## Background
A brand that sells pool equipment online needs a corded robotic cleaner for the floors of private pools. Its customers unpack, empty and maintain the machine themselves. Parcels get dropped, and a return costs more than the sale earns. We plan 20,000 a year. The maker is an injection moulder with its own assembly line. It has no two-shot press, and its largest press takes pieces of 500 × 400 mm in plan.

## Goals
- Loosen settled dirt and collect it: 3 litres, or 1 kg wet.
- Filter 15 m³ of water an hour.
- Cover the floor of a rectangular pool without being steered, and climb slopes of 1 in 4.
- Let the owner empty it and renew the worn scrubbing surface without tools.
- Let a workshop change the cable without opening the sealed electrics.
- Survive a drop of 0.8 m in its carton.

## Constraints
- Size: at most 550 × 550 × 330 mm, with every moving part at its widest and the cable's bend relief included.
- Dry mass without cable: at most 7.5 kg.
- The poolside supply is carried over. It gives 24 V DC of either polarity, 7.5 A at most, and swaps polarity on a timer. The two-core floating cable is 11 mm thick and 15 m long.
- Motor power: 90 W.
- IP68 at 3 m depth, in chlorinated water, and stored in the sun.
- It is lifted out by hand, full of water: 200 N.
- A child's finger probe of 8.6 mm must not reach the pump's moving parts.
- Factory cost: 120 euros without supply and cable, for a shop price under 500.

The designer's answer:

## What the water asks for

- **Flow.** 15 m³/h is 4.2 l/s.
- **Slope.** With foam and ballast the cleaner should weigh about 9 N under water (estimate). A slope of 1 in 4 then needs 9 × 0.24 = 2.2 N of push.
- **Depth.** 3 m of water is 30 kPa on every seal.
- **Lift.** 200 N on the handle.
- **Drop.** If the packing limits the shock to 30 g, the sealed motor unit, about 1.8 kg (estimate), pulls with 530 N.

## One motor does everything

The cost aim decides the layout.

| Drive | Result |
|---|---|
| Driven wheels or tracks beside a pump | A second motor, reducer and sealed shaft. Best grip, but dearest |
| One propeller with a swivelling nozzle | No idle propeller, but the nozzle needs its own actuator |
| One motor with a propeller at each end of its shaft | No actuator: the supply's polarity picks the jet. **Chosen** |

Both propellers push the same way. One outlet flap is blown open and the other is sucked shut. The price is the idle propeller, which takes an estimated three fifths of the propellers' torque.

Each 54 mm propeller runs in a duct with a 56.6 mm bore (2,516 mm²). At 15 m³/h the jet would leave at 1.66 m/s and push with 4.17 × 1.66 = 6.9 N. I expect only about 10 m³/h, which gives 2.78 × 1.10 = 3.1 N. The jet points 35 degrees upward, so 2.5 N acts along the floor and 1.8 N presses the wheels down.

Seven vanes in each duct leave slots at most 6.1 mm wide. A grille over each mouth has one wider slot, 7.8 mm, for the shaft. Between the rear cap and its grille 11.4 mm of the shaft would lie bare, and a finger probe of 8.6 mm would reach it with the lid off. So a fixed sleeve, moulded on the cap, covers the shaft to within 1 mm of the grille. At the front the gear case leaves a gap of only 5.5 mm.

## Baskets beside the motor

A bag under the floor would mean turning a wet machine over to empty it. Two baskets lift out from the top instead, one each side of the 93 mm wide motor pod. Each is 78 × 216 × 121 mm without its ribs and lid, and holds about 1.7 litres. Water enters through two inlets of 48 × 60 mm, whose mouths stand 10 mm above the pool floor. A rubber flap shuts each inlet when the flow stops.

## Turning without a sensor

A steering motor would cost a drive and a seal. Instead the rear axle rides on rollers in two slots. Going ahead it lies straight on two stops. Going astern a pin holds one end and the other rolls forward, until the axle stands at 7 degrees. With 310 mm between the axles the cleaner then backs round a radius of 310 / tan 7° = 2.5 m. Moving the pin to the other side reverses the curve.

Both axles lie at the seam between base and shell, 81 mm up, so the two halves trap them without brackets.

## A brush that may jam

A bevel pair (16:32), a round belt (25:50 mm) and spur gears (12:34:32) turn the brush at 2,800 × ½ × ½ × 12/32 = 262 rpm. Gears all the way would pass the motor's peak on to a jammed brush: 0.55 × 10.7 = 5.9 N m, or 245 N on the teeth. The belt slips at about 0.8 N m, which is 33 N.

| Axis | Needs | Has |
|---|---|---|
| Pump shaft | the propellers, plus 0.014 N m for the brush before losses | 0.25 N m rated, 0.55 peak |
| Brush | 0.15 N m, so 2.3 N in the belt | slip at 12 N |
| Steering, wheels, flaps | no drive | jet and water pressure |

The soft fins sit on two half skins, buttoned on studs of the core, so they come off by hand.

## Keeping 30 kPa out of the motor

A 63 mm brushed motor sits in a moulded pod. Each end cap carries a 10 × 22 × 6 bearing, an 8 × 19 × 7 twin-lip seal and a 68 mm O-ring. Depth pushes each cap on with 0.03 × 3,630 = 109 N, so its four bolts needn't hold that load. The brush's shafts run outside the pod in plastic bores, wetted by the pool. They need no seals, but sand will wear them; how fast is to be tested before release.

Two bows clamp the pod into saddles. In the drop their four screws take about 130 N each on average.

## Lifting it full

The handle's bar stands over the nose, so the tail hangs down when the cleaner is lifted, and the drains lie toward the tail. The bar is 132 mm from the rear edge of the handle's foot and the two screws are 63 mm from it. They share 200 × 132/63 = 419 N. With 7 mm of full thread behind each screw's point, that is 2.3 MPa of shear in each boss. Ribs under the shell lead the load to the base's screw towers. I estimate 4 mm of flex at the bar, still to be tested.

## Pieces and processes

At 20,000 a year moulds pay for nearly every shape.

| Pieces | Material | Process and what it asks |
|---|---|---|
| Base, shell, lid frame, handle, side covers, bezels, badge | ASA, for the sun | Moulded; slides form the shell's side walls |
| Lid pane | PC | Moulded, bonded to its frame |
| Baskets and their lids, wheel rims and covers | PP | Moulded; slides for windows and snaps |
| Tyres, brush skins | TPE | Moulded alone, as there is no two-shot press; snapped or buttoned on |
| Gears, pulleys, gear case, transfer housing, rollers, lock pin, spacers, latches, outlet flaps, brush caps and hangers | Acetal; the idler HDPE | Moulded; the transfer bushing is then drilled |
| Motor housing and caps | PBT-GF30 | Moulded, seats turned |
| Propellers, motor clamps | PP-GF30 | Moulded |
| Ducts, guards, axle hood, brush core | ABS | Moulded; duct and core halves welded |
| Axles, shafts, ballast | Stainless 316 | Turned, flats milled; ballast sawn |
| Rubber flaps, gaskets, cloths, foam blocks | EPDM, foam, felt | Die cut; nose and tail foam sawn |
| Latch springs | Stainless 304 | Coiled |
| Cable float | Foam | Moulded |
| Circuit board | FR4 | Etched and soldered |

Bought: motor parts, bearings, seals, O-rings, wheel bushes, belt, connectors, gland, clips and screws.

## Cable, assembly and service

The cable passes a spiral gland in the handle's foot and ends in an angled M12 plug on the pod's front cap. Two short cores lead on through a board to the motor.

1. Ballast, axles, lock pin and hood go into the base.
2. The pod is closed and leak-tested, gets its bevel gears and propellers, and is clamped in.
3. Ducts, guards, the rest of the brush drive and its belt follow.
4. The cable is plugged in and threaded through the gland, and ten screws from below hold the shell.
5. Brush, bezels, wheels, baskets and lid come last.

The M12 plug doesn't pass the gland's nut, so the cable's outer plug is wired last. A cable change takes lid, brush, bezels and shell off but leaves the pod shut.

## Check against the brief

| Target | Verdict |
|---|---|
| 3 litres, 1 kg | Volume met, 3.4 litres; holding 1 kg on lifting to be tested |
| Loosening dirt | To be tested |
| 15 m³/h | **Missed**: about 10 expected. Before release each propeller must freewheel when idle and get steeper blades, which with 2.5 times the torque gives at best 10 × ∛2.5 = 13.6. For 15 the water's whole way must also lose a quarter of its resistance, as 2.5 / 1.5³ = 0.74; whether freer inlets can give that, their size and the added cost are to be worked out |
| Floor coverage | To be tested |
| Slope of 1 in 4 | To be tested; 2.5 N against 2.2 N leaves little. The drag of wheels, water and cable is still to be worked out; if it exceeds 0.3 N, the slope too needs the new propellers |
| Tool-free emptying and brush renewal | Emptying met: latches, lift-out baskets. The buttoned skins need no tool, but the pull by hand is to be tested |
| Cable change | Met, with the shell off |
| Drop of 0.8 m | To be tested |
| 550 × 550 × 330 mm | Met: 500 × 455 × 295, axle swung, bend relief included |
| 7.5 kg | Met by estimate, 6.5 kg; to be weighed |
| Supply and cable, 90 W | Met: 3.75 A rated, 7.5 A peak |
| IP68 at 3 m | To be tested in a tank |
| Chlorine and sun | To be tested |
| 200 N lift | To be tested |
| Finger probe 8.6 mm | Met at both propellers, widest slot 7.8 mm, and at the motor shaft, widest gap 5.5 mm; the drag of the shaft's sleeve on the flow is to be tested. **Missed** with the lid off: the belt can then be touched. Before release a screwed-on cover over the belt must keep the probe off it, also with the baskets out. Its shape and its screws are to be worked out, as the belt's plane runs only 2.5 mm beside the front grille; its drag on the flow is to be tested. The brush's gears can be touched from the front and from below, so a guard at their mesh must be designed too |
| Press of 500 × 400 mm, no two-shot | Met: the shell is largest, 444 × 346 mm |
| 20,000 a year | The processes suit it; whether moulds and line keep up isn't shown until cycle and assembly times are worked out |
| 120 euros | Not costed; served by the single motor, the passive steering and moulded bearings. Pieces, bought parts and assembly must be priced before release |

Two more weak spots: the centre of buoyancy lies only about 3.5 mm above the centre of mass (estimate), which calls for more foam high in the shell and more ballast on the floor, in amounts still to be calculated, and some water gets past the filters at the lid and the seam, where seals are to be worked out. The model doesn't have any of these changes yet: it still has propellers fixed to the shaft, with the present blades, inlets, foam and ballast, no cover over the belt, no guard at the brush's gears, and the leaks past the filters.

design.py (build123d, millimetres) builds the pieces and their assembly, and ends with product, the parts list, where each made piece names the folder of its shop programs. Its other words: bodies: what moves as one, the first standing still; joins: how the copies of a body hold; joints: a tree, each at 0 in the pose drawn; stops: copies that meet at the end of a range; couples: gears, screws, belts and cables; rolls: how it runs on the floor; springs: their two ends; cables: drawn only; order: each copy with the way it comes from, and how far; show: about six seconds of the product at work; along: threaded on before the wire is fixed; limbs: a latch, tab or flap that bends as part of its piece; yearly: how many are made in a year; spec: the ratings, loads, sizes and flows of such a product; drives: what moves each axis; tools: tool points with their payload. Part 1 of 4:

FILE: design.py
"""X runs along the axles, the nose points to -Y."""
import functools
import math

from build123d import *


# ---- Body
WALL = 2.6
DRAFT = 0.6  # degrees, on long ribs, bosses and cores
SHUT_OFF = 4  # degrees, where the halves of a mould shut on each other
HALF_W, HALF_L = 150, 222
SEAM_Z = 81  # shell meets base at the height of the axles
LIP_IN, LIP_H = 1.3, 2  # the base's lip stands in a rebate of the shell
EDGE_R = 2  # blend on the edges of shell and base
FLOOR_Z, CHIN_Y = 24, 211
# Side line of the shell from nose to middle: y, z, and the rise of the hump on the centre line
SIDE_LINE = [(223, 56, 0), (HALF_L, SEAM_Z, 0), (219.5, 100, 0), (211.5, 120, 0), (196, 135.5, 2.5), (173, 148, 12),
             (150, 156, 21), (122, 162, 31), (85, 168.5, 36), (44, 173, 40), (0, 174, 42)]
# Share of that rise across the width
CROWN = [(0, 1), (25, 0.97), (50, 0.84), (75, 0.61), (100, 0.36), (125, 0.17), (HALF_W, 0), (175, -0.14)]
VENTS = [((142, 144.5), (142, 153.5)), ((134, 145.5), (134, 154.5)), ((64, 145), (67, 154.5)), ((56, 145.5), (59, 154.5))]
VENT_W = 3.5
VENT_DEPTH, VENT_WALL, BLEED_D = 3, 1.3, 1.5  # a vent is a pocket with a small hole, which lets air out but little water in
BADGE_X, BADGE_Z, BADGE_W, BADGE_H, BADGE_T = 112, 100, 71, 18, 1.6

# ---- Thread-forming screws and their bosses
SCREW_D, SCREW_L, PILOT_D, CLEAR_D, BOSS_D = 4.2, 13, 3.35, 4.6, 8.4
SMALL_D, SMALL_L, SMALL_PILOT_D, SMALL_CLEAR_D, SMALL_BOSS_D = 2.9, 9.5, 2.3, 3.2, 6
TOWERS = [(sx * x, sy * 198) for x in (52, 98) for sx in (-1, 1) for sy in (-1, 1)]
TOWER_Z, TOWER_BORE = 116, 9.8
TIE_X, TIE_Y, TIE_Z = 60, -132, 150  # two taller towers tie the shell to the base beside the handle
TIES = [(side * TIE_X, TIE_Y) for side in (-1, 1)]
SHELL_SCREWS = [*((at, TOWER_Z, 14) for at in TOWERS), *((at, TIE_Z, 22) for at in TIES)]  # place, height of the seat, depth of the pilot hole

# ---- Lid, latches and handle
LID_X, LID_Y, LID_DEPTH = 147.5, 138.5, 3
LID_GAP, LEDGE_W, FRAME_W, FRAME_SHOWN = 0.4, 5.5, 8.5, 3.6
PANE_TOP, PANE_UNDER = -1, 1.3  # depths under the skin
FOOT_Y, FOOT_R = -91, 46.5
POCKET = [(48, -45.5, 2), (136, -39, 11), (136, 39, 11), (48, 45.5, 2)]
POCKET_FLOOR, POCKET_WALL = [(48, 193), (136, 161)], 2.2
TAB_X = 90
PIVOT_X, PIVOT_Z, STUB_D, STUB_Y = 36, 203, 4, 21  # latch pivot under the pane
KEEPER_X, KEEPER_Y = 31.2, 17  # screws and washers that hold the stubs
SPRING_X, SPRING_D, SPRING_WIRE, SPRING_L, SPRING_FREE = 42.4, 5, 0.5, 5, 8
NECK_HALF, NECK_T, SOLE_X = 10, 3.9, 66  # a latch's neck, and the end of its sole on the pocket's floor
CATCH_X, CATCH_Z = 38.3, 176  # ledge on the motor housing
LATCH_SWING = 10
CABLE_Y, CABLE_D = -82, 11
NECK_R, NECK_Z, HANDLE_WALL = 26, 216, 2.3  # boss on the handle's foot that carries the gland
GLAND_D = 20  # M20 x 1.5 cable gland
SPRUE_OFFSET = 15.5  # the shell is gated beside the gland
BAR_Y, BAR_Z, BAR_R, BAR_HALF = -177, 239.5, 12.5, 67
# Sections of a handle arm: y, inner x, outer x, top
ARM = [(-177, 47, 68.5, 250.5), (-164, 46, 67.5, 246), (-149, 41, 62.5, 235), (-135, 32.5, 54, 224), (-120, 25.5, 45.5, 215),
       (-104, 23, 43.5, 210.5), (-90, 22, 42, 206), (-78, 22, 41, 199)]
ARM_UNDERSIDE = [(-105, 170), (-106, 193), (-149, 211), (-166, 225.5), (-195, 235.5), (-215, 235.5), (-215, 170)]
HANDLE_SCREW, HANDLE_SEAT_Z = (34, -108), 191
# Ribs under the shell carry the handle's load to the front towers. Each runs through places: x, y, and the height of its lower edge
BEAM_X, RIB_ROOT, RIB_EDGE = 50.6, 2.55, 2
BEAM = [(BEAM_X, y, z) for y, z in ((-86, 172), (-115, 160), (-140, 149), (-165, 137), (-196, 122))]
BRACES = [[(BEAM_X + 0.2, -88, 173), (27, -49, 192)], [(27, -47.5, 193), (27, -102, 175)], [(BEAM_X - 0.4, -88.5, 173.5), (27, -88.5, 180.5)],
          [(BEAM_X - 0.4, TIE_Y, 153.5), (TIE_X - 2.5, TIE_Y, 153)], [(BEAM_X - 0.4, -163, 141), (66, -163, 156)]]
CROSS_RIBS = [(-114.5, BEAM_X, 168), (-101.5, BEAM_X, 170), (-50, 28, 191)]  # y, half length, lower edge

# ---- Side covers
COVER_OUT, COVER_Y, COVER_LOW = 173, 121, 84
ARCH_Y, ARCH_R = 141, 84  # upper face of a wheel arch
COVER_SCREWS = [(-32, 138), (32, 138)]
COVER_GROOVES, COVER_VENTS, SHOULDER_R = (90, 95.5, 101), (40, 56), 15

# ---- Jets
JET_Y, JET_Z, JET_ANGLE = -191, 168, 35
RIM_R, THROAT_R, SEAT_DEPTH = 35.5, 30.2, 4
BEAD_Z = (-24, -20.8)  # bead on the duct, under the rim
# Edge of a bezel on the shell, from its top to its tip
BEZEL_EDGE = [(0, -116.5), (16, -118), (31, -124), (42, -134), (50, -147), (53.5, -162), (51.5, -176), (45, -188),
              (35, -199.5), (23, -208.5), (11, -213), (0, -214)]
BEZEL_LAP = 4.5  # over its hole in the shell
STAY_T, STAY_PLAY, GUSSET_H, TONGUE_R, TONGUE_W, TONGUE_L = 1.4, 0.25, 4.5, 35, 12, 4.5  # a gusset at its top and a tongue at its tip stand in that hole
FLAP_T, HINGE_U, HINGE_PIN_D, HINGE_PIN_L, KNUCKLE_R, KNUCKLE_X = 2, 22.5, 2, 40, 2.3, 16.4
FLAP_SWING, INLET_SWING = 80, 70
DUCT_R, DUCT_BORE_R, DUCT_MOUTH_Y, DUCT_SCREW = 30.8, 28.3, 103, (45, 115)
VANES, VANE_PITCH, VANE_AT, VANE_T = 7, 7.2, (30, 36), 1.2  # slots of 6 keep a child's finger from the propeller
GUARD_R, GUARD_T, GUARD_FOOT = 34, 2, 2.4  # a grille with the same slots covers each duct's mouth
PROP_R, PROP_Y, PROP_HUB_L, PROP_FLOOR, BLADES = 27, 105, 15, 2.5, 3
PROP_PITCH, BLADE_Z, BLADE_ROOT = (31, 60), (3, 14), 1.8  # pitch and height at a blade's leading and trailing edge, and how many times thicker its root is than its tip
BLADE_T = (0.9, 1.3, 1.5, 1.6, 1.5, 1.3, 0.9)  # thickness of the tip, from edge to edge

# ---- Wheels and axles
WHEEL_R, TYRE_W, LUG_W, LUGS, TYRE_BORE_R, TYRE_LIP_R = 81, 35, 43.5, 10, 73.2, 68
FRONT_Y, REAR_Y, FRONT_TRACK, REAR_TRACK = -145, 164.5, 163, 176  # tracks: inner face of a tyre
SWING = 7
LUG_ANGLES = (21, 30, 60, 34)
AXLE_D, AXLE_END, HUB_W, SPACER_L, SPACER_D = 8, 33, 30, 11.7, 22
WHEEL_SEAT_D, WHEEL_SEAT_IN = 7.8, 1  # an axle is turned down under the wheel, whose bushes close as they are pressed in and must pass sand
CLIP_D, SMALL_CLIP_D, CLIP_T, CLIP_GROOVE = 6, 4, 0.7, 0.8  # DIN 6799 clips
ROLLER_D, ROLLER_W, ROLLER_SHOULDER, WAIST_D, WAIST_W = 16, 8, 153, 11.4, 8.6  # the rear axle rolls to and fro in two slots
LOCK_X, LOCK_D, LOCK_Z, LOCK_TOP, LOCK_AHEAD = 128, 10, 56, 72.5, 10.65  # it swings about the lock pin, which stands ahead of a roller's waist
WELL_IN, WELL_OUT, WELL_AHEAD, WELL_ASTERN = 16, 10, 14, 13  # from the pin to the walls of its well
LOCK_HEAD_W, LOCK_HEAD_PLAY = 12.8, 0.3  # its head fits the well only lengthwise
FENCE_Y, FENCE_T, HOOD_END, HOOD_Z, HOOD_T = 135, 1.5, 217.7, 92.3, 2  # fence and hood shut the slots off from the pump's suction
HOOD_SCREWS, HOOD_SEAT_Z, HOOD_SKIRT, HOOD_RIBS = [(-80, 141.5), (80, 141.5)], 80, 6, (-130, -75, 0, 75, 130)  # two screws hold its front, and ribs of the shell its tail
HOOD_PLAY = 0.45  # round the towers and to the shell's walls, for the scatter of two mouldings
BAY_X, BAY_Y, AXLE_DRAINS = 58, 151, [(-80, 170), (80, 170)]  # a bay in the fence lets the rear duct slide off its propeller
TYRE_BEAD_Z, TYRE_BEAD_H = 31.5, 0.9  # on the rim

# ---- Brush
BRUSH_X, BRUSH_Y, BRUSH_R, BRUSH_L = -2, -196, 35.5, 226
BRUSH_BITE = 1.4  # the soft fins bend by so much on the floor; more would lift the front wheels under water
BRUSH_Z, CORE_L = BRUSH_R - BRUSH_BITE, BRUSH_L - 0.4
CORE_R, SKIN_T, FIN_ROWS, FIN_PITCH, FIN_W, SEAM_ANGLE = 19, 2, 12, 20, 16.4, 31
STUDS, STUD_Z, STUD_W, STUD_HEAD = range(-105, 106, 35), (8, 10.4), 3, 5.4  # the skin is buttoned on them
BRUSH_HUB, BRUSH_FLAT, BRUSH_KEY, BRUSH_PLAY, BRUSH_FLANGE_T = 6.5, 3.3, 4, 0.8, 2.4
DOGS, DOG_R, DOG_D = 3, 10.5, 3.6  # the gear's pegs, which drive the brush by its cap
RECESS_X, RECESS_Y, ROOF_Z = 121, -157, 73
HANGER_X, HANGER_W, HANGER_TOP, HANGER_SCREW = 127.5, 14, 7, 15

# ---- Motor pod
MOTOR_Z, POD_FRONT, POD_REAR, POD_R, POD_BORE_R, FLANGE_R, FLANGE_T, CAP_T = 126, -42, 86, 35, 32.5, 46.5, 3.8, 3.6
STATOR_D, STATOR_Y, STATOR_L, ARMATURE_D = 63, -9, 91, 44
STATOR_SEAT_D, STATOR_SEAT_L, STATOR_KEY_W = 63.06, 30, 5
PROTECTOR_R, PROTECTOR = 20, (20, 7, 4)  # thermal protector on the brush ring
# The shaft steps down from its middle, so that nothing is pressed over a seat or a seal's track, and no lip meets a flat
COLLAR_D, ROTOR_D, JOURNAL_D, SHAFT_D, END_D = 12, 11, 10, 8, 7
COLLAR_Y, LEAD_IN, SHAFT_FLAT, SHAFT_THREAD_L, NUT_D, RELIEF_W = 71, 2, 2.6, 10, 4, 2
SEAL_D, SEAL_W = 19, 7  # lip seal 8 x 19 x 7
BEARING_D, BEARING_W, BEARING_DEPTH, WAVE_H = 22, 6, 4.9, 1.2  # 6900 bearing, wave washer
RING_D, RING_CORD = 68, 2.5  # O-ring
REGISTER_D, REGISTER_L, SPIGOT_D, SPIGOT_L, TURNING_STOCK = 65.5, 4.5, 65.4, 3.7, 0.3
BEARING_SEAT_D, CAN_PILOT_D, CAN_PILOT_L = 22.03, 57.9, 7  # both caps slide over their bearings, and the wave washer presses the rotor forward
BOLTS = [(sx * 29.5, sy * 29.5) for sx in (-1, 1) for sy in (-1, 1)]
ENTRY_AT, ENTRY_D, ENTRY_H, ENTRY_DEPTH = (-9.5, 25), 21, 11, 10  # boss for the cable's socket
ENTRY_THREAD, ENTRY_PITCH, ENTRY_THREAD_L = 16, 1.5, 7.5  # M16 x 1.5
SOCKET_FLANGE, COUPLING_D, COUPLING_L, BEND_Z, PLUG_ARM = 4, 12, 8.5, 26, 29  # M12 connector
BOARD_D, BOARD_BORE, BOARD_T, BOARD_DEPTH, BOARD_SCREWS = 60, 23, 1.6, 14, [(24, 0), (-17, -17), (4, 24)]  # its bore passes over the front bearing
CORE_D, CORE_WAY_D, CORE_WAY, TAB_R = 2.4, 7, (-14.5, 18.3), 22.4  # 16 AWG cores, their way through cap and board, and the motor's tabs
SOCKETS, SOCKET_PITCH, SOCKET_PIN_Z, PLUG_END = [((-23, 9.5), 0), ((-9, 18), 90)], 3.96, 4, -20.7  # JST VH headers for cable and motor: pin 1 and angle
CASE_SCREWS = [(-22, -3), (25, -13), (25, 13)]
CLAMP_Y, CLAMP_X, CLAMP_W, CLAMP_T, CLAMP_GAP, KEEL_Y, MOUNT_Z = (-21, 62), 44, 18, 2.8, 0.3, 20, 86
KEEL_HALF, KEEL_Z, KEEL_PAD_X = 30, 78, 26  # the keel sets the housing upright on two pads

# ---- Brush drive
MODULE, PINION_TEETH, WHEEL_TEETH, BACKLASH, APEX_Y = 1.25, 16, 32, 0.2, -71
PINION_BACK, WHEEL_FRONT, BEVEL_RIM_Z, WHEEL_BACK = 21.5, 6.5, 13.2, 15.5  # from the apex
SPINDLE_D, SPINDLE_FLAT, JOURNAL_BORE = 6, 2.3, 6.2
ROUND_BELT_D, ROUND_BELT_D1, ROUND_BELT_D2, ROUND_BELT_C = 3, 25, 50, 99.31  # cord, pulleys, and the centre distance that stretches a belt of 300 by 6 %
BELT_X, BELT_DROP, GROOVE_ANGLE = 38, 14, 40
HUB_IN, HUB_OUT, END_PLAY, CLIP_END, THRUST_T = 3.7, 4.5, 0.3, 2.2, 1.6
SPUR_MODULE, DRIVER_TEETH, IDLER_TEETH, BRUSH_TEETH, SPUR_SHIFT, SPUR_BACKLASH = 1.5, 12, 34, 32, 0.3, 0.3
SPUR_X, SPUR_W, MESH_PLAY = 113.6, 6, (0.1, 0.2)  # the gears' left faces, their width, and what is added to the two centre distances
IDLER_PIN_D, IDLER_PIN_L, IDLER_PIN_HOLE = 5, 16, 4.9
SHROUD_X, SHROUD_T, SHROUD_GAP = (112.4, 120.7), 2, 1  # the shroud shuts the gears' way through the roof off from the pump's suction
TRANSFER_SCREWS = [(62, -183.5), (92, -183.5)]

# ---- Filters and buoyancy
FILTER_X, FILTER_W, FILTER_L, FILTER_H, FILTER_T, FILTER_DRAFT, FILTER_LIFT = 97.5, 78, 216, 121, 2, 1, 2.5
WINDOWS, WINDOW_W, MULLIONS, MULLION_OUT, SKIRT_H, SKIRT_T = (-70.5, -23.5, 23.5, 70.5), 40, (-47, 0, 47), 3.8, 8, 1.6
INLET_Y, INLET_W, INLET_L, NOZZLE_Z, CHIMNEY_H = -45, 48, 60, 10, 18
GASKET_W, GASKET_H, GASKET_ROOM = 5, 8, 3.5  # the basket's chimney squeezes it against the inlet's collar
DRAIN_X, DRAIN_W, DRAIN_Y, DRAIN_PEG_Y, DRAIN_SWING = (-19, 0, 19), 16, (92, 106), 83, 40  # suction shuts the flaps under them, and water in the body opens them
CLOTH_T, CLOTH_Z, DRAIN_FLAP_T, PEG_D, PEGS = 0.5, (14, 114), 1.5, 3.6, (-18, 0, 18)
INLET_FLAP_T, INLET_LAP = 2, 6  # the flap bears the water in its basket when the cleaner is lifted out
FOAM_OUT, SIDE_FOAM_T = 147.3, 12
# Each block: its length, the height of its underside, and its top line
NOSE_FOAM = (78, 87, [(152.5, 145), (136, 149.5), (112, 155)])
TAIL_FOAM = (93, 94.5, [(188, 134), (160, 145), (136, 149.5), (112, 155)])
BALLAST_AT, BALLAST_L, BALLAST_W, BALLAST_H, BALLAST_BOLTS = (99, 121.5), 86, 20, 12, (-28, 28)  # keeps the cleaner level and upright under water
SIDE_FOAM_HOLE, TUNNEL_X, TUNNEL_END, GRIP_H = 10, 50, 138, 21.5

FLOAT_D, FLOAT_L, FLOAT_AT, FLOAT_ANGLE = 68, 108, (363, 151), 146
PLUG_R, PLUG_AT, PLUG_ANGLE = 17, (375, 628), 20

# ---- Places that follow from the sizes
TILT = math.tan(math.radians(DRAFT))
JET = Plane((0, JET_Y, JET_Z), (1, 0, 0), (0, -math.cos(math.radians(JET_ANGLE)), math.sin(math.radians(JET_ANGLE))))
DUCT_L = (JET_Z - MOTOR_Z) / JET.z_dir.Z
ELBOW_Y = JET_Y - DUCT_L * JET.z_dir.Y
SHELF_Z, KEEPER_Z = ROOF_Z + WALL, PIVOT_Z - STUB_D / 2 - 0.1
SHOULDER_Y = PROP_Y + PROP_HUB_L - PROP_FLOOR
SKEW = math.radians(SWING)
SLOT_HALF = HALF_W * math.tan(SKEW) + (ROLLER_D / 2 + 0.15) / math.cos(SKEW)
LOCK_Y = REAR_Y + LOCK_X * math.sin(SKEW) - LOCK_AHEAD * math.cos(SKEW)
CASE_WALL_X = WHEEL_BACK + CLIP_GROOVE + THRUST_T + END_PLAY + 0.2
CASE_APEX = POD_FRONT - CAP_T - APEX_Y
FILTER_Z = FLOOR_Z + WALL + FILTER_LIFT
BEARING_Y = (POD_FRONT + BEARING_DEPTH + BEARING_W, POD_REAR - BEARING_DEPTH - WAVE_H - BEARING_W)  # their inner faces
BELT_SLOPE = math.asin(BELT_DROP / ROUND_BELT_C)
TRANSFER = (APEX_Y - ROUND_BELT_C * math.cos(BELT_SLOPE), MOTOR_Z - BELT_DROP)
TO_BRUSH = Vector(BRUSH_Y, BRUSH_Z) - Vector(TRANSFER)
CENTRES = [SPUR_MODULE * (IDLER_TEETH + teeth) / 2 + play for teeth, play in zip((DRIVER_TEETH, BRUSH_TEETH), MESH_PLAY)]
IDLER_ANGLE = math.degrees(math.acos((CENTRES[0] ** 2 + TO_BRUSH.length ** 2 - CENTRES[1] ** 2) / (2 * CENTRES[0] * TO_BRUSH.length)))
IDLER = tuple(Vector(TRANSFER) + TO_BRUSH.normalized().rotate(Axis.Z, -IDLER_ANGLE) * CENTRES[0])[:2]
DRIVER_R, IDLER_R = SPUR_MODULE * (DRIVER_TEETH / 2 + 1 + SPUR_SHIFT), SPUR_MODULE * (IDLER_TEETH / 2 + 1 - SPUR_SHIFT)
ADD, CUT, CLIP = Mode.ADD, Mode.SUBTRACT, Mode.INTERSECT


# ==== Plain forms
def inset(corners, by):
    """The corners (x, y, radius) of an anticlockwise outline, moved inward."""
    moved = []
    for k, (x, y, *radius) in enumerate(corners):
        here = Vector(x, y)
        come, go = (here - Vector(corners[k - 1][:2])).normalized(), (Vector(corners[(k + 1) % len(corners)][:2]) - here).normalized()
        spot = here + Vector(-come.Y - go.Y, come.X + go.X) * (by / (1 + come.dot(go)))
        moved.append((spot.X, spot.Y, *(max(r - by * math.copysign(1, come.cross(go).Z), 0.4) for r in radius)))
    return moved


def outline(corners, z=0.0):
    """A closed wire through corners (x, y), each rounded if it has a radius."""
    edges, ends = [], []
    for k, (x, y, *radius) in enumerate(corners):
        here = Vector(x, y, z)
        back, ahead = ((Vector(*corners[j % len(corners)][:2], z) - here).normalized() for j in (k - 1, k + 1))
        half = math.acos(max(-1, min(1, back.dot(ahead)))) / 2
        run = radius[0] / math.tan(half) if radius else 0
        middle = here + (back + ahead).normalized() * (radius[0] / math.sin(half) - radius[0]) if radius else None
        ends.append((here + back * run, middle, here + ahead * run))
    for (start, middle, end), following in zip(ends, ends[1:] + ends[:1]):
        if middle is not None:
            edges.append(Edge.make_three_point_arc(start, middle, end))
        if (following[0] - end).length > 1e-6:
            edges.append(Edge.make_line(end, following[0]))
    return Wire(edges)


def oblong(x0, x1, y0, y1, *radius):
    return [(x0, y0, *radius), (x1, y0, *radius), (x1, y1, *radius), (x0, y1, *radius)]


def mirrored(half):
    """A whole outline from its right half."""
    return half + [(-x, *rest) for x, *rest in reversed(half) if x]


def between(first, z0, second, z1, plane=Plane.XY):
    return Solid.make_loft([outline(first, z0), outline(second, z1)], ruled=True).moved(plane.location)


def prism(corners, z0, z1, draft=0.0, plane=Plane.XY):
    """The outline at z0, drawn to z1 and narrowing by the draft."""
    if draft:
        return between(corners, z0, inset(corners, abs(z1 - z0) * math.tan(math.radians(draft))), z1, plane)
    return Solid.extrude(Face(outline(corners, z0)), (0, 0, z1 - z0)).moved(plane.location)


def turned(profile, at=(0, 0), plane=Plane.XY):
    """The profile (r, z) revolved about an upright axis."""
    return Solid.revolve(Face(outline(profile)).moved(Plane.XZ.location), 360, Axis.Z).moved(plane.location * Pos(*at))


def post(d, z0, z1, at=(0, 0), draft=0.0, plane=Plane.XY):
    """A round post or hole, of diameter d at z0 and narrowing toward z1 by the draft."""
    return turned([(0, z0), (d / 2, z0), (d / 2 - abs(z1 - z0) * math.tan(math.radians(draft)), z1), (0, z1)], at, plane)


def slot(start, end, width, z0, z1, plane=Plane.XY, draft=0.0):
    along, r = Vector(end) - Vector(start), width / 2
    shape = prism(oblong(-r, along.length + r, -r, r, r), z0, z1, draft)
    return shape.moved(plane.location * Pos(*start) * Rot(0, 0, math.degrees(math.atan2(along.Y, along.X))))


def flatted(d, flat, z0, z1, draft=0.0):
    """A round hole with a driving flat toward +Y."""
    return post(d, z0, z1, draft=draft).cut(prism(oblong(-d, d, flat, d), z0, z1, -draft))


def both_ways(corners, reach, plane, draft=DRAFT):
    """A rib drawn to both sides of a parting plane."""
    return [prism(corners, 0, side * reach, draft, plane) for side in (-1, 1)]


def half_turn(shape):
    return shape.rotate(Axis.Z, 180)


# ==== The skin that shell, lid, handle and bezels share
@functools.cache
def skin_lines():
    side = [(rise, -y, z) for y, z, rise in SIDE_LINE] + [(rise, y, z) for y, z, rise in SIDE_LINE[-2::-1]]
    along, across = Edge.make_spline(side), Edge.make_spline([(x, share, 0) for x, share in mirrored(CROWN)[len(CROWN):] + CROWN])
    return [(along @ (k / 40), along % (k / 40)) for k in range(41)], [(across @ (k / 14), across % (k / 14)) for k in range(15)]


@functools.cache
def skin(depth):
    """All that lies more than depth under the domed top."""
    along, across = skin_lines()
    sections = []
    for crown, fall in across:
        points = []
        for line, way in along:
            normal = Vector(0, -way.Z - way.X * crown.Y, way.Y).normalized()
            lean = math.hypot(1, normal.Z * line.X * fall.Y / fall.X)
            points.append(Vector(crown.X, line.Y, line.Z + line.X * crown.Y) - normal * depth * lean)
        feet = [Vector(p.X, p.Y, 40) for p in (points[-1], points[0])]
        corners = [points[-1], *feet, points[0]]
        sections.append(Wire([Edge.make_spline(points, parameters=list(range(41))), *map(Edge.make_line, corners, corners[1:])]))
    return Solid.make_loft(sections)


@functools.cache
def height(x, y):
    return max(point.Z for point, _ in skin(0).find_intersection_points(Axis((x, y, 0), (0, 0, 1))))


def layer(corners, top, under):
    """The part of the skin inside an outline, between two depths."""
    return (prism(corners, 100, 240) & skin(top)).cut(skin(under))


def lid_outline(by=0.0):
    half = [(FOOT_R, FOOT_Y + FOOT_R, FOOT_R - 0.1), (FOOT_R, -LID_Y, 22), (LID_X, -LID_Y, 13), (LID_X, LID_Y, 13), (64, LID_Y, 30), (36, 109, 40)]
    return inset(mirrored(half), by)


def foot_outline(by=0.0):
    return inset(mirrored([(20, -113, 40), (33, -121, 6), (FOOT_R, -121, 3), (FOOT_R, FOOT_Y + FOOT_R, FOOT_R - 0.1)]), by)


def rebate(by, z0=100, z1=240):
    """The plan of the shell's step for lid and handle, grown by so much."""
    plan = Face(outline(lid_outline(-by), z0)).fuse(Face(outline(inset(mirrored([(20, -113, 40), (33, -121, 6), (FOOT_R + 8, -121), (FOOT_R + 8, -30)]), -by), z0)))
    return Solid.extrude(Face(plan.clean().face().outer_wire()), (0, 0, z1 - z0))


# ==== Upper shell and what sits on it
def rib(places):
    """A straight rib that hangs from the skin, or from the pad under the gland."""
    across = (Vector(places[-1][:2]) - Vector(places[0][:2])).normalized().cross(Vector(0, 0, 0.5))
    section = lambda low, top: Wire.make_polygon([low - across * RIB_EDGE, low + across * RIB_EDGE, top + across * RIB_ROOT, top - across * RIB_ROOT])
    top = lambda x, y: NECK_Z + 5 if math.hypot(x, y - CABLE_Y) < NECK_R else height(x, y)
    return Solid.make_loft([section(Vector(x, y, z), Vector(x, y, top(x, y))) for x, y, z in places], ruled=True)


def handle_ribs():
    right = [rib(places) for places in (BEAM, *BRACES)]
    return [*right, *(r.mirror(Plane.YZ) for r in right), *(rib([(share * half, y, z) for share in (-1, -0.5, 0, 0.5, 1)]) for y, half, z in CROSS_RIBS)]


def vents():
    """Each vent's two ends, and the height of its floor."""
    return [((sx * a[0], sy * a[1]), (sx * b[0], sy * b[1]), height(b[0], b[1] + VENT_W / 2) - VENT_DEPTH) for a, b in VENTS for sx in (-1, 1) for sy in (-1, 1)]


def seam_outline(by):
    return inset(oblong(-HALF_W, HALF_W, -HALF_L, HALF_L, EDGE_R), by)


def shell_room():
    """The room under the shell, less the bosses and ribs that hang in it."""
    half, hood_top = HALF_W - WALL + 0.3, HOOD_Z + HOOD_T + 0.1
    with BuildPart() as room:
        add(prism(oblong(-half, half, -240, 240), SEAM_Z - 10, SEAM_Z + 140, DRAFT))
        add(skin(WALL), mode=CLIP)
        add(prism(seam_outline(LIP_IN - 0.15), SEAM_Z - 10, SEAM_Z + LIP_H + 0.2))
        add(rebate(LID_GAP + WALL).cut(skin(LID_DEPTH + WALL)), mode=CUT)
        add(post(2 * (NECK_R - 3.2 - WALL), 185, NECK_Z - HANDLE_WALL - WALL, (0, CABLE_Y), 1))
        add([post(BOSS_D, z, z + 29, at, -DRAFT).cut(post(PILOT_D, z, z + depth, at, DRAFT)) for at, z, depth in SHELL_SCREWS], mode=CUT)
        add(handle_seats(14.2, HANDLE_SEAT_Z - WALL, 205, -2), mode=CUT)
        add([slot(a, b, VENT_W + 2 * VENT_WALL, z - VENT_WALL, z + 12, draft=-1) for a, b, z in vents()], mode=CUT)
        add([prism(oblong(x - 0.8, x + 0.8, HOOD_END - 6, HALF_L), hood_top, 120, -DRAFT) for x in HOOD_RIBS], mode=CUT)
        for web in handle_ribs():
            add(web, mode=CUT)
    return room.part


def arch(by, draft, side=1):
    """The room of a right wheel, set in by so much at the shell."""
    return post(2 * (ARCH_R - by), HALF_W - 2, COVER_OUT + 3, (side * ARCH_Y, SEAM_Z), draft, Plane.YZ)


def pod_section(y, depth, low=COVER_LOW):
    top = height(HALF_W, y) - 0.2
    corners = [(HALF_W - 8, low - 0.7), (COVER_OUT, low + 1, 7), (COVER_OUT, top - 3.5, SHOULDER_R), (HALF_W - 8, top + 1.2)]
    return outline(inset(corners, depth)).moved(Plane.XZ.offset(-y).location)


@functools.cache
def pod(depth):
    """The bulge of the right side cover."""
    return Solid.make_loft([pod_section(y, depth) for y in (-130, -65, 0, 65, 130)])


def axle_ways():
    """The front axle's seats and the rear axle's slots, half in the shell and half in the base."""
    half = ROLLER_D / 2 + 0.15
    end = [(SLOT_HALF - half * math.tan(math.radians(SHUT_OFF)), -half, 2), (SLOT_HALF, 0), (SLOT_HALF, half, 2)]
    way = [(REAR_Y + y, SEAM_Z + z, *r) for y, z, *r in mirrored(end)]
    return [post(AXLE_D + 0.3, -160, 160, (FRONT_Y, SEAM_Z), plane=Plane.YZ), *(prism(way, s * 144, s * 160, plane=Plane.YZ) for s in (-1, 1))]


def bezel_hole():
    edge = mirrored([(x, y) for x, y in BEZEL_EDGE[::-1]])
    wire = Wire([Edge.make_spline([(x, y, 100) for x, y in inset(edge, BEZEL_LAP)], periodic=True)])
    return Solid.extrude(Face(wire), (0, 0, 140))


def cover_screw_holes():
    return [post(CLEAR_D, s * (HALF_W - 4), s * (HALF_W + 2), at, plane=Plane.YZ) for s in (-1, 1) for at in COVER_SCREWS]


def handle_seats(d, z0, z1, draft=0.0):
    return [post(d, z0, z1, (s * HANDLE_SCREW[0], HANDLE_SCREW[1]), draft) for s in (-1, 1)]


def shell_form():
    """The shell as a solid, with its steps and openings."""
    rise = (height(HALF_W, 95) - height(HALF_W, COVER_Y + 2)) / (COVER_Y + 2 - 95)
    with BuildPart() as fender:  # a wheel arch that closes one end of a side cover
        add(arch(0, DRAFT))
        add(arch(WALL + 0.2, -DRAFT), mode=CUT)
        add(prism(oblong(HALF_W - 1.5, COVER_OUT + 2, 0, COVER_Y + 1.5), COVER_LOW + 1, 200), mode=CLIP)
        add(Solid.extrude(Face(pod_section(COVER_Y + 2, 0.1, 40)), (0, -80, 80 * rise)), mode=CLIP)
    fenders = [fender.part, fender.part.mirror(Plane.XZ)]
    with BuildPart() as shell:
        add(prism(oblong(-HALF_W, HALF_W, -240, 240), SEAM_Z, 240) & skin(0))
        fillet([edge for edge in shell.edges() if abs(edge.center().X) > HALF_W - 1 and edge.center().Z > SEAM_Z + 1], EDGE_R)
        add(rebate(LID_GAP).cut(skin(LID_DEPTH)), mode=CUT)
        add(post(2 * (NECK_R - 3.2), 185, NECK_Z - HANDLE_WALL, (0, CABLE_Y), 1))  # pad under the gland
        add([*fenders, *map(half_turn, fenders)])
        add([prism(lid_outline(LEDGE_W), 100, 240).cut(*(post(BOSS_D + 4, 100, 240, at) for at in TIES)), bezel_hole(), half_turn(bezel_hole())], mode=CUT)
        add([slot(a, b, VENT_W - 0.2, z, 200, draft=-1) for a, b, z in vents()], mode=CUT)
        add([post(BLEED_D, z - VENT_WALL - 1, z + 1, a) for a, _, z in vents()], mode=CUT)
        add([post(GLAND_D + 0.3, 200, 230, (0, CABLE_Y)), *handle_seats(CLEAR_D, 180, 200), *handle_seats(BOSS_D + 0.5, HANDLE_SEAT_Z, 210, -1)], mode=CUT)
        add([*axle_ways(), *cover_screw_holes()], mode=CUT)
    return shell.part


def make_upper_shell():
    with BuildPart() as shell:
        add(shell_form())
        add(shell_room(), mode=CUT)
    return shell.part


def make_badge():
    with BuildPart() as badge:
        add(prism(oblong(BADGE_X - BADGE_W / 2, BADGE_X + BADGE_W / 2, BADGE_Z - BADGE_H / 2, BADGE_Z + BADGE_H / 2, 3), 205, 230, plane=Plane.XZ))
        add(skin(-BADGE_T), mode=CLIP)
        add(skin(-0.04), mode=CUT)
    return badge.part


def make_side_cover():
    with BuildPart() as cover:
        add(pod(0))
        add(pod(WALL), mode=CUT)
        add([post(BOSS_D, HALF_W, COVER_OUT - 1, at, -DRAFT, Plane.YZ) for at in COVER_SCREWS])
        add(prism(oblong(HALF_W, COVER_OUT + 2, -COVER_Y, COVER_Y), 60, 200), mode=CLIP)
        add([arch(-0.15, 0, side) for side in (-1, 1)], mode=CUT)
        add([*cover_grooves(), *cover_vents(), *(post(PILOT_D, HALF_W, COVER_OUT - WALL, at, DRAFT, Plane.YZ) for at in COVER_SCREWS)], mode=CUT)
    return cover.part


def cover_grooves():
    shoulder = lambda y: Plane((COVER_OUT - SHOULDER_R, y, height(HALF_W, y) - SHOULDER_R - 1.6), (0, 1, 0), (2, 0, -1))
    return [post(3, -10, 10, (0, SHOULDER_R + 0.35), plane=shoulder(side * y)) for y in COVER_GROOVES for side in (-1, 1)]


def cover_vents():
    return [slot((y - 1.5, height(HALF_W, y) - 8.5), (y + 1.5, height(HALF_W, y) - 8.5), 2, HALF_W + 9, COVER_OUT + 2, Plane.YZ) for y in COVER_VENTS]


def side_foam_outline():
    return mirrored([(50, 92, 6), (56, 120, 30), (76, 146, 3), (76, 155, 3)])


def make_side_foam():
    with BuildPart() as foam:
        add(prism(side_foam_outline(), 0, SIDE_FOAM_T))
        add([post(SIDE_FOAM_HOLE, 0, SIDE_FOAM_T, at) for at in COVER_SCREWS], mode=CUT)
    return foam.part


def foam_outline(low, top):
    return [(top[-1][0], low), (top[0][0], low), *top]


def make_foam_block(length, low, top):
    with BuildPart() as foam:
        with BuildSketch(Plane.YZ):
            Polygon(*foam_outline(low, top), align=None)
        extrude(amount=length / 2, both=True)
    return foam.part


def make_nose_foam():
    return make_foam_block(*NOSE_FOAM)


def make_tail_foam():
    return make_foam_block(*TAIL_FOAM)


def make_ballast():
    with BuildPart() as bar:
        Box(BALLAST_L, BALLAST_W, BALLAST_H)
        with Locations(*[(x, 0) for x in BALLAST_BOLTS]):
            Hole(4 / 2)  # M4
    return bar.part


def ballast_bolts():
    return [(side * BALLAST_AT[0] + x, BALLAST_AT[1]) for side in (1, -1) for x in BALLAST_BOLTS]


# ==== Lid
def make_lid_frame():
    with BuildPart() as frame:
        add(layer(lid_outline(), 0, LID_DEPTH - 0.04))
        add(prism(lid_outline(FRAME_SHOWN - 0.3), 100, 240).cut(skin(PANE_UNDER + 0.04)), mode=CUT)  # step for the pane
        add(prism(lid_outline(FRAME_W), 100, 240), mode=CUT)
    return frame.part


def pocket(share):
    """The right finger pocket, out to that share of its wall."""
    (x0, z0), (x1, z1) = POCKET_FLOOR
    floor = Plane((x0, 0, z0), z_dir=(z0 - z1, 0, x1 - x0)).offset(-POCKET_WALL * share)
    return between(inset(POCKET, -0.9 - POCKET_WALL * share), height(x0, 0) + 6, inset(POCKET, 1.4 - POCKET_WALL * share), 150).split(floor)


def latch_way():
    """The way for a latch's stubs, neck and hook through its pocket; the top edge stops the neck when it is open."""
    wall, open_z = POCKET[0][0], PIVOT_Z + 0.6 + (POCKET[0][0] - PIVOT_X) * math.tan(math.radians(LATCH_SWING))
    stubs = prism(oblong(wall - 5, wall + 0.8, -STUB_Y - 1.5, STUB_Y + 1.5), 180, PIVOT_Z - 0.4)
    return stubs.fuse(prism(oblong(wall - 5, SOLE_X - 3, -NECK_HALF - 1.5, NECK_HALF + 1.5), 180, open_z)).clean()


def make_lid_pane():
    seat_z = KEEPER_Z
    with BuildPart() as cup:
        add(pocket(1) & skin(0.2))
        add(latch_way(), mode=CUT)
    with BuildPart() as seats:  # bosses with notches for a latch's stubs, and the pad for its spring
        for side in (-1, 1):
            add(post(SMALL_BOSS_D, seat_z, 220, (KEEPER_X, side * KEEPER_Y), -DRAFT))
            add(prism(oblong(KEEPER_X, PIVOT_X + 4.3, side * KEEPER_Y - 1, side * KEEPER_Y + 1), seat_z, 220, -DRAFT))
        add(post(SPRING_D + 2.4, PIVOT_Z + 0.5 + SPRING_L, 220, (SPRING_X, 0), -1))
        add(post(SPRING_D - 2 * SPRING_WIRE - 0.4, PIVOT_Z + SPRING_L - 0.7, 220, (SPRING_X, 0)))
        add(skin(0.2), mode=CLIP)
        add(prism(oblong(PIVOT_X - STUB_D / 2 - 0.12, PIVOT_X + STUB_D / 2 + 0.12, 190, PIVOT_Z + STUB_D / 2 + 0.12, STUB_D / 2), -30, 30, plane=Plane.XZ), mode=CUT)
        add(prism(oblong(PIVOT_X, PIVOT_X + 6, -30, 30), 190, PIVOT_Z - 0.6), mode=CUT)  # the stubs slide in under the outer wall
    holes = [post(SMALL_PILOT_D, seat_z, seat_z + SMALL_L, (sx * KEEPER_X, sy * KEEPER_Y), DRAFT) for sx in (-1, 1) for sy in (-1, 1)]
    with BuildPart() as pane:
        add(layer(lid_outline(FRAME_SHOWN), PANE_TOP, PANE_UNDER))
        under = [*cup.part.solids(), *seats.part.solids()]
        add([*under, *map(half_turn, under)])
        add([pocket(0), half_turn(pocket(0)), *holes], mode=CUT)
    return pane.part


def make_latch():
    """The right latch; it is parted across its middle."""
    inner, reach = POCKET[0][0] + 1.2, POCKET[0][1] * -1
    under = [(x, height(x, 0) - 2.8) for x in (inner - 1, 60, 70, 80, TAB_X + 1)]
    neck_z, arm_x = PIVOT_Z + 0.5, CATCH_X + 0.8
    with BuildPart() as tab:
        add(both_ways([*under, (TAB_X + 1, 230), (inner - 1, 230)], reach, Plane.XZ, 0.55))
        add(prism([(inner + 0.5, 1.5 - reach), (TAB_X - 0.5, 4.9 - reach), (TAB_X, 0), (TAB_X - 0.5, reach - 4.9), (inner + 0.5, reach - 1.5), (inner, 0)], 180, 230), mode=CLIP)
        add(skin(PANE_TOP), mode=CLIP)
    with BuildPart() as ridge:
        add(both_ways(oblong(inner + 0.9, inner + 5.4, height(inner + 5, reach) - 0.3, 230), reach - 5, Plane.XZ, 0.55))
        add(skin(PANE_TOP - 1.3), mode=CLIP)
    (x0, z0), (x1, z1) = POCKET_FLOOR
    hook_z, low, top = CATCH_Z - 1, neck_z - NECK_T, height(inner + 4.5, 0) - 1
    lever = [(CATCH_X - 3.3, hook_z), (CATCH_X - 3.3, hook_z - 0.8), (arm_x + 0.8, hook_z - 5.2), (arm_x + 2.4, hook_z - 5.2), (arm_x + 2.4, low), (inner + 3.4, low), (inner + 3.4, top),
             (inner + 1.7, top), (inner + 1.7, neck_z), (PIVOT_X, neck_z), (PIVOT_X, low + 1), (arm_x, low), (arm_x, hook_z)]
    on_floor = lambda x, up: (x, z0 + (z1 - z0) * (x - x0) / (x1 - x0) + up)
    shield = [on_floor(inner + 0.4, 0.03), on_floor(SOLE_X, 0.03), on_floor(SOLE_X, 2.1), on_floor(inner + 2.2, 2.1), (inner + 2.2, top), (inner + 0.4, top)]
    with BuildPart() as latch:
        add([tab.part, ridge.part])
        add(both_ways(lever, NECK_HALF, Plane.XZ))  # neck and hook
        add(both_ways(shield, STUB_Y + 3, Plane.XZ))  # rests on the pocket's floor and shuts the way against the pump's suction
        add([post(STUB_D + 2 * KEEPER_Y * TILT, 0, side * STUB_Y, (PIVOT_X, PIVOT_Z), DRAFT, Plane.XZ) for side in (-1, 1)])
        add(post(SPRING_D - 2 * SPRING_WIRE - 0.4, neck_z - 1, neck_z + 1.2, (SPRING_X, 0)))
    return latch.part


def make_latch_spring():
    with BuildPart() as spring:
        with BuildSketch():
            Circle(SPRING_D / 2)
            Circle(SPRING_D / 2 - SPRING_WIRE, mode=CUT)
        extrude(amount=SPRING_L)
    return spring.part


# ==== Handle
def handle_hump(depth):
    """Bar, arms and neck, reaching down through the shell; depth gives the room inside them."""
    low, lean = 170 - depth, 1.3
    r, top = BAR_R - depth, BAR_Z + BAR_R - depth
    section = [(BAR_Y - r - 2, low), (BAR_Y + r + 2, low), (BAR_Y + r - 0.1, top, r - 0.3), (BAR_Y - r + 0.1, top, r - 0.3)]
    ends = [(-BAR_HALF - 2 + depth, low), (BAR_HALF + 2 - depth, low), (BAR_HALF - depth, top + 0.5, 4.5 - depth), (-BAR_HALF + depth, top + 0.5, 4.5 - depth)]
    bar = prism(section, -80, 80, plane=Plane.YZ) & prism(ends, 150, 200, plane=Plane.XZ)
    arm = Solid.make_loft([outline([(x0 + depth, low), (x1 - depth, low), (x1 - depth - lean * (z - low) / 50, z - 1.25 * depth, 5 - depth), (x0 + depth + lean * (z - low) / 50, z - 1.25 * depth, 5 - depth)])
                           .moved(Plane.XZ.offset(-y).location) for y, x0, x1, z in ARM])
    neck = turned([(0, low), (NECK_R + 0.8 - depth, low), (NECK_R - depth, NECK_Z - depth, 3 - depth), (0, NECK_Z - depth)], (0, CABLE_Y))
    return [bar, arm, arm.mirror(Plane.YZ), neck]


def under_arms(up=0.0):
    return prism([(y, z + up) for y, z in ARM_UNDERSIDE], -90, 90, plane=Plane.YZ).cut(prism(foot_outline(LID_GAP), 160, 240))


def make_handle():
    with BuildPart() as ribs:
        add([prism(oblong(x - 0.6, x + 0.6, BAR_Y - BAR_R + 1, BAR_Y + BAR_R - 1), 215, 255, -0.5) for x in range(-45, 46, 10)])
        add([prism(oblong(x0, x1, y - 0.6, y + 0.6), 195, 255, -0.5) for y in range(-170, -130, 8) for x0, x1 in ((-75, -20), (20, 75))])
        add(handle_hump(1.1)[0].fuse(*handle_hump(1.1)[1:3]), mode=CLIP)
    with BuildPart() as handle:
        add(prism(foot_outline(LID_GAP), 170, 240) & skin(-0.2))
        add(handle_hump(0))
        add(handle_hump(HANDLE_WALL), mode=CUT)
        add(ribs.part.solids())
        add([skin(LID_DEPTH - 0.04), under_arms()], mode=CUT)
        add(handle_seats(BOSS_D, HANDLE_SEAT_Z, 209.5, -DRAFT))
        add([post(GLAND_D + 0.3, 200, 230, (0, CABLE_Y)), *handle_seats(PILOT_D, HANDLE_SEAT_Z, 207, DRAFT)], mode=CUT)
        add(post(9, NECK_Z - HANDLE_WALL - 1, NECK_Z - HANDLE_WALL + 0.6, (0, CABLE_Y + SPRUE_OFFSET)), mode=CUT)  # clears the stump of the shell's sprue
    return handle.part


# ==== Outlets, built on the jet's axis with the rim at z = 0
def jet_skin(depth):
    return skin(depth).moved(JET.location.inverse())


def bezel_cone(depth):
    edge = [JET.to_local_coords(Vector(x, y, height(x, y))) + Vector(0, 0, 1.3) for x, y in mirrored(BEZEL_EDGE[::-1])]
    rim = [Vector(p.X, p.Y - 6).normalized() * (RIM_R - 0.8) - Vector(0, 0, 1.8) for p in edge]
    normals = [(edge[k] - rim[k]).cross(edge[(k + 1) % len(edge)] - edge[k - 1]).normalized() for k in range(len(edge))]
    edge, rim = ([p - n * depth for p, n in zip(ring, normals)] for ring in (edge, rim))
    if depth:
        rim = [Vector(p.X, p.Y).normalized() * (RIM_R - 0.8 - 0.6 * depth) - Vector(0, 0, 1.8 + 0.7 * depth) for p in rim]
    deep = [Vector(p.X * 1.02, p.Y * 1.02, -90) for p in edge]
    return Solid.make_loft([Wire([Edge.make_spline(ring, periodic=True, parameters=list(range(len(ring) + 1)))]) for ring in (rim, edge, deep)], ruled=True)


def pin_slot():
    """The duct's end shuts the hinge pin in it."""
    return prism(oblong(-HINGE_PIN_L / 2 - 0.2, HINGE_PIN_L / 2 + 0.2, HINGE_U - 1.05, HINGE_U + 1.05), -SEAT_DEPTH - 1, -SEAT_DEPTH + HINGE_PIN_D + 0.05)

def bezel_stays():
    """Gusset and tongue bear on the two ends of the shell's hole, so that the pump's thrust can't rock the duct on its foot."""
    top, tip = (JET.to_local_coords(Vector(0, y, height(0, y))) for y in (BEZEL_EDGE[0][1] - BEZEL_LAP, BEZEL_EDGE[-1][1] + BEZEL_LAP))
    r, t, end = TONGUE_R, STAY_T, tip.Z - TONGUE_L
    with BuildPart() as gusset:
        add(prism(oblong(-t / 2, t / 2, top.Y - GUSSET_H, top.Y + 5), top.Z + 12, top.Z - 8, DRAFT))
        split(bisect_by=Plane(top, z_dir=JET.to_local_coords(JET.origin - Vector(0, 1, 0))).offset(STAY_PLAY))
    with BuildPart() as tongue:  # its end leads in
        add(turned([(r - t, 0), (r + 0.1, 0), (r - 0.05, end + 2.5), (r - 0.7, end), (r - t + 0.15, end)], (0, tip.Y + STAY_PLAY + r)))
        add(prism(oblong(-TONGUE_W / 2, TONGUE_W / 2, tip.Y - 1, tip.Y + 5), 0, end - 1, DRAFT), mode=CLIP)
    return [stay.part & bezel_cone(1.15) for stay in (gusset, tongue)]


def make_outlet_bezel():
    grip, (low, high) = DUCT_R + 0.08, BEAD_Z
    rim = [(THROAT_R, 0, 1.5), (THROAT_R, -SEAT_DEPTH), (grip, -SEAT_DEPTH), (grip + 0.1, -8.4), (grip + 0.5, -9), (grip + 2.15, -9), (grip + 2.3, -3.4),
           (RIM_R, -3.4), (RIM_R, -2.4), (RIM_R - 2, 0, 3.5)]  # its skirt pilots on the duct
    hook = [(grip + 0.12, -8), (grip + 0.25, high + 0.2), (grip + 1.1, high + 0.2), (grip + 1.1, low - 0.1), (grip + 0.25, low - 0.6), (grip + 0.25, low - 1.2),
            (grip + 1.2, low - 3.8), (grip + 2, low - 3.8), (grip + 2.15, -8)]
    with BuildPart() as arm:  # snaps over the duct's bead
        add(prism(hook, -6, 6, plane=Plane.XZ))
        add(prism(oblong(20, 40, -4.5, 4.5), -7, low - 5, 1), mode=CLIP)
    with BuildPart() as brow:  # covers the hinge, with a lug at each end of the knuckle
        add(prism(oblong(-40, 40, HINGE_U + KNUCKLE_R + 0.4, 40), -3, -0.7))
        add([prism(oblong(*sorted((s * (KNUCKLE_X + 0.3), s * 40)), HINGE_U - 1.9, 40), -SEAT_DEPTH, -0.7) for s in (-1, 1)])
        add(post(2 * THROAT_R + 2, -5, 0), mode=CLIP)
    with BuildPart() as bezel:
        add(bezel_cone(0))
        add([bezel_cone(2.3), jet_skin(-0.08), post(2 * THROAT_R + 3, -20, 1)], mode=CUT)
        add([turned(rim), brow.part, arm.part, half_turn(arm.part), *bezel_stays()])
        add(pin_slot(), mode=CUT)
        add(prism(oblong(-3.5, 3.5, RIM_R + 2.3, RIM_R + 3.5), -7.9, 0), mode=CUT)  # slot for the blade that prises it off
    return bezel.part


def make_outlet_flap():
    """Its hinge lies on the X axis."""
    lug = [(-3.5, 0), (0, 0), (0, 2.1), (-1.75, 3), (-2.3, 3), (-3.5, 0.9)]
    with BuildPart() as flap:
        with BuildSketch(Plane.XY.offset(-FLAP_T / 2)):
            with Locations((0, -HINGE_U)):
                Circle(THROAT_R - 0.8)
            Polygon(*mirrored([(40, -60), (40, -3.6), (KNUCKLE_X, -3.6), (KNUCKLE_X, 0)]), align=None, mode=CLIP)
        extrude(amount=FLAP_T)
        add(post(2 * KNUCKLE_R, -KNUCKLE_X, KNUCKLE_X, plane=Plane.YZ))
        add([prism(lug, s * (KNUCKLE_X - 3.5), s * KNUCKLE_X, plane=Plane.YZ) for s in (-1, 1)])  # they meet the brow when it is open
        add(post(HINGE_PIN_D + 0.2, -KNUCKLE_X, KNUCKLE_X, plane=Plane.YZ), mode=CUT)
    return flap.part


# ==== Wheels, built on their axle with the tyre's inner face at z = 0
def make_tyre():
    """Its lip and a groove for the rim's bead hold it both ways; it carries no torque."""
    pitch, depth, bore = 360 / LUGS, 3.7, TYRE_BORE_R + 0.35
    groove = [(bore, TYRE_BEAD_Z + 0.1), (bore + TYRE_BEAD_H - 0.1, TYRE_BEAD_Z + 0.1), (bore + TYRE_BEAD_H - 0.1, TYRE_BEAD_Z - 1), (bore - 0.04, TYRE_BEAD_Z - 1.6)]
    section = [(TYRE_LIP_R, 0, 1), (WHEEL_R + 0.1, 0, 3), (WHEEL_R - 2.4, LUG_W, 2.2), (TYRE_BORE_R + 0.5, LUG_W, 1.5), *groove, (TYRE_BORE_R, 4), (TYRE_LIP_R, 4)]
    with BuildPart() as hollow:  # between two lugs
        add(between(oblong(-11.5, 11.5, 8.5, 60, 6), WHEEL_R - 8, oblong(-12.8, 12.8, 7.5, 60, 7), WHEEL_R + 1, Plane.YZ))
        add(post(2 * (WHEEL_R - depth + 0.4), 0, 60, draft=2), mode=CUT)
    reach = math.radians(pitch - pitch / 4)
    gap = prism([(0, 0), (100 * math.cos(reach), -100 * math.sin(reach)), (120, 0), (100 * math.cos(reach), 100 * math.sin(reach))], TYRE_W, 60, -5)
    with BuildPart() as tyre:
        add(turned(section))
        add([hollow.part.rotate(Axis.Z, (k + 0.5) * pitch) for k in range(LUGS)], mode=CUT)
        add([gap.rotate(Axis.Z, k * pitch) for k in range(1, LUGS, 2)], mode=CUT)  # every second lug is short
    return tyre.part


def make_wheel_rim():
    out, bore, hub = TYRE_BORE_R + 0.25, (AXLE_D + 2) / 2 - 0.03, 7.4
    bead = [(out + 0.28, TYRE_BEAD_Z - 1.6), (out + 0.1 + TYRE_BEAD_H, TYRE_BEAD_Z - 1), (out + 0.1 + TYRE_BEAD_H, TYRE_BEAD_Z), (out + 0.3, TYRE_BEAD_Z)]
    section = [(bore + 0.4, 1), (hub, 1), (hub + 0.2, 7), (50, 7), (55, 1.2), (TYRE_LIP_R - 0.3, 1.2), (TYRE_LIP_R - 0.2, 4), (out, 4), *bead, (out + 0.25, TYRE_W - 1),
               (out - 1.9, TYRE_W - 1), (out - 2.7, TYRE_W - 3), (out - 2.7, TYRE_W - 3.6), (out - 2.2, TYRE_W - 3.6), (out - 2.5, 6.4), (TYRE_LIP_R - 2.5, 6.4),
               (TYRE_LIP_R - 2.6, 3.6), (56, 3.6), (51, 9.4), (hub + 0.25, 9.4), (hub, HUB_W - 1), (bore + 0.4, HUB_W - 1), (bore, HUB_W - 1.5),
               (bore, HUB_W - 8), (bore - 0.3, HUB_W - 8), (bore - 0.4, HUB_W / 2), (bore - 0.3, 8), (bore, 8), (bore, 1.5)]
    with BuildPart() as spoke:
        add(prism(oblong(hub - 1, out - 1.5, -0.9, 0.9), 2, 24, DRAFT))
        add(turned([(0, 0), (70.9, 0), (out + 2, 0), (out + 2, 5), (TYRE_LIP_R - 1, 5), (TYRE_LIP_R - 1, 2.5), (55.5, 2.5), (50.5, 8.2), (0, 8.2)]), mode=CUT)
    with BuildPart() as rim:
        add(turned(section))
        add([spoke.part.rotate(Axis.Z, 45 * k + 22.5) for k in range(8)])
        with BuildSketch():
            with PolarLocations(62.5, 4):
                Rectangle(4, 10)
        extrude(amount=5, mode=CUT)  # drain slots
    return rim.part


def make_wheel_cover():
    out, top = TYRE_BORE_R - 0.2, TYRE_W + 3.2
    skirt = TYRE_BORE_R - 2.5
    with BuildPart() as cover:
        add(turned([(0, top + 2), (30, top + 2, 60), (out - 0.4, top, 1.5), (out, TYRE_W - 1), (skirt, TYRE_W - 1), (skirt, TYRE_W - 3.7), (skirt + 0.48, TYRE_W - 3.7),
                    (skirt + 0.45, TYRE_W - 5), (skirt - 0.3, TYRE_W - 7), (skirt - 1.7, TYRE_W - 7), (skirt - 1.9, top - 2.1), (30, top - 0.2, 60), (0, top - 0.2)]))
        with BuildSketch(Plane.XY.offset(TYRE_W - 1)):  # drain slots
            with PolarLocations(45, LUGS // 2):
                SlotOverall(34, 12)
        extrude(amount=10, mode=CUT)
    return cover.part


def make_wheel_spacer():
    bore = AXLE_D / 2 + 0.15
    with BuildPart() as spacer:
        add(turned([(bore, 0), (7, 0), (7.1, 4.5), (SPACER_D / 2, 4.5, 0.6), (SPACER_D / 2 + 0.1, SPACER_L - 0.3), (SPACER_D / 2 - 1.9, SPACER_L - 0.3),
                    (SPACER_D / 2 - 2, 7), (6.7, 7), (6.6, SPACER_L), (bore, SPACER_L)]))
    return spacer.part


def clip_places(track):
    """The inner faces of the two clips at an axle's end."""
    return track - 0.2 - SPACER_L - CLIP_GROOVE, track + HUB_W + 0.3


def axle_end(track):
    """The outline (r, distance from the middle) of a wheel's seat, from the axle's end to the bar."""
    r, end, shoulder = WHEEL_SEAT_D / 2, track + AXLE_END, track - WHEEL_SEAT_IN
    return [(r - 0.5, end), (r, end - 0.5), (r, shoulder), (AXLE_D / 2, shoulder - 0.5)]


def make_axle(track):
    half = [(0, track + AXLE_END), *axle_end(track)]
    with BuildPart() as axle:
        add(turned(half + [(r, -z) for r, z in half[::-1]]))
        add([turned(oblong(CLIP_D / 2, AXLE_D, s * z, s * (z + CLIP_GROOVE))) for z in clip_places(track) for s in (-1, 1)], mode=CUT)
    return axle.part


def make_front_axle():
    return make_axle(FRONT_TRACK)


def make_rear_axle():
    return make_axle(REAR_TRACK)


def roller_bores():
    """A roller's bore narrows from both ends to its tread; z = 0 lies in its waist."""
    tread, end = ROLLER_SHOULDER - LOCK_X - ROLLER_W / 2, clip_places(REAR_TRACK)[0] - LOCK_X
    return [post(AXLE_D + 0.3, tread, z, draft=-DRAFT) for z in (end, -WAIST_W)]


def make_slot_roller():
    r, waist, half, shoulder = ROLLER_D / 2, WAIST_D / 2, WAIST_W / 2, ROLLER_SHOULDER - LOCK_X
    end = clip_places(REAR_TRACK)[0] - 0.2 - LOCK_X
    flange = [(waist, half), (r, half + 0.04), (r, half + 1.9), (waist, half + 2)]
    with BuildPart() as roller:
        add(turned([(0, -half - 2.1), *((x, -z) for x, z in flange[2::-1]), *flange, (waist, shoulder - ROLLER_W - 1), (r, shoulder - ROLLER_W), (r, shoulder), (r + 1.5, shoulder + 0.03),
                    (r + 1.5, shoulder + 1.8), (waist + 0.5, shoulder + 2), (waist + 0.5, end), (0, end)]))
        add(roller_bores(), mode=CUT)
    return roller.part


def make_lock_pin():
    r, length, catch = LOCK_D / 2 - 0.1, SEAM_Z + 3.5 - LOCK_Z, LOCK_TOP - LOCK_Z
    with BuildPart() as barbs:
        add(turned([(0, catch), (r + 0.05, catch), (r + 0.5, catch + 0.45), (r + 0.5, catch + 1), (r - 0.05, catch + 4), (0, catch + 4)]))
        add(prism(oblong(-r - 1, r + 1, -1.8, 1.8), 0, length), mode=CLIP)
    with BuildPart() as pin:
        add(turned([(0, -1), (r, -1), (r, length - 1), (r - 0.7, length), (0, length)]))
        add(both_ways(oblong(-LOCK_HEAD_W / 2, LOCK_HEAD_W / 2, -WALL, 0, 0.5), WELL_ASTERN - LOCK_HEAD_PLAY, Plane.XZ))  # keys it, so that both legs take the axle's push on edge
        add([barbs.part, prism(oblong(-r - 1, r + 1, FLOOR_Z + 3 - LOCK_Z, -1, 1), -1.4, 1.4, plane=Plane.XZ)])  # with a grip that fingers reach from below
        add(prism(mirrored([(1.6, 0.6, 1.4), (0.9, length + 1)]), -r - 1, r + 1, plane=Plane.XZ), mode=CUT)  # the two legs spring together
    return pin.part


# ==== Brush, built about the X axis
def make_brush_core():  # one half
    neck = math.sqrt((CORE_R + SKIN_T) ** 2 - STUD_Z[0] ** 2) + 0.05
    stud = mirrored([(STUD_W / 2, CORE_R - 3.8), (STUD_W / 2, neck), (STUD_HEAD / 2, neck), (STUD_HEAD / 2, neck + 0.8), (STUD_W / 2, neck + 1.6)])
    with BuildPart() as core:
        with BuildSketch(Plane.YZ):
            Circle(CORE_R)
            Circle(CORE_R - 2, mode=CUT)
        extrude(amount=CORE_L / 2, both=True)
        add([prism(oblong(x - 0.7, x + 0.7, -20, 20), 0, 20, -DRAFT) & post(2 * CORE_R - 2, -120, 120, plane=Plane.YZ) for x in (-75, -25, 25, 75)])
        add(post(AXLE_D + 0.4, -120, 120, plane=Plane.YZ), mode=CUT)
        add([prism([(x + u, side * v) for u, v in stud], *STUD_Z) for x in STUDS for side in (-1, 1)])
        split(bisect_by=Plane.XY)
        add([prism(oblong(s * BRUSH_L / 2 - 3, s * BRUSH_L / 2 + 3, -BRUSH_KEY / 2, BRUSH_KEY / 2), 10, 20) for s in (-1, 1)], mode=CUT)  # keyways
        add(prism(oblong(8 - BRUSH_L / 2, BRUSH_L / 2 - 8, CORE_R - 2, CORE_R - 1.1), 0, -1))  # tongue and rebate of the weld
        add(prism(oblong(7.8 - BRUSH_L / 2, BRUSH_L / 2 - 7.8, 1 - CORE_R, 2.1 - CORE_R), 0, 1), mode=CUT)
    return core.part


def button_holes():
    return [prism(oblong(x - STUD_W / 2, x + STUD_W / 2, side * 10, side * 20.5), *STUD_Z) for x in STUDS for side in (-1, 1)]
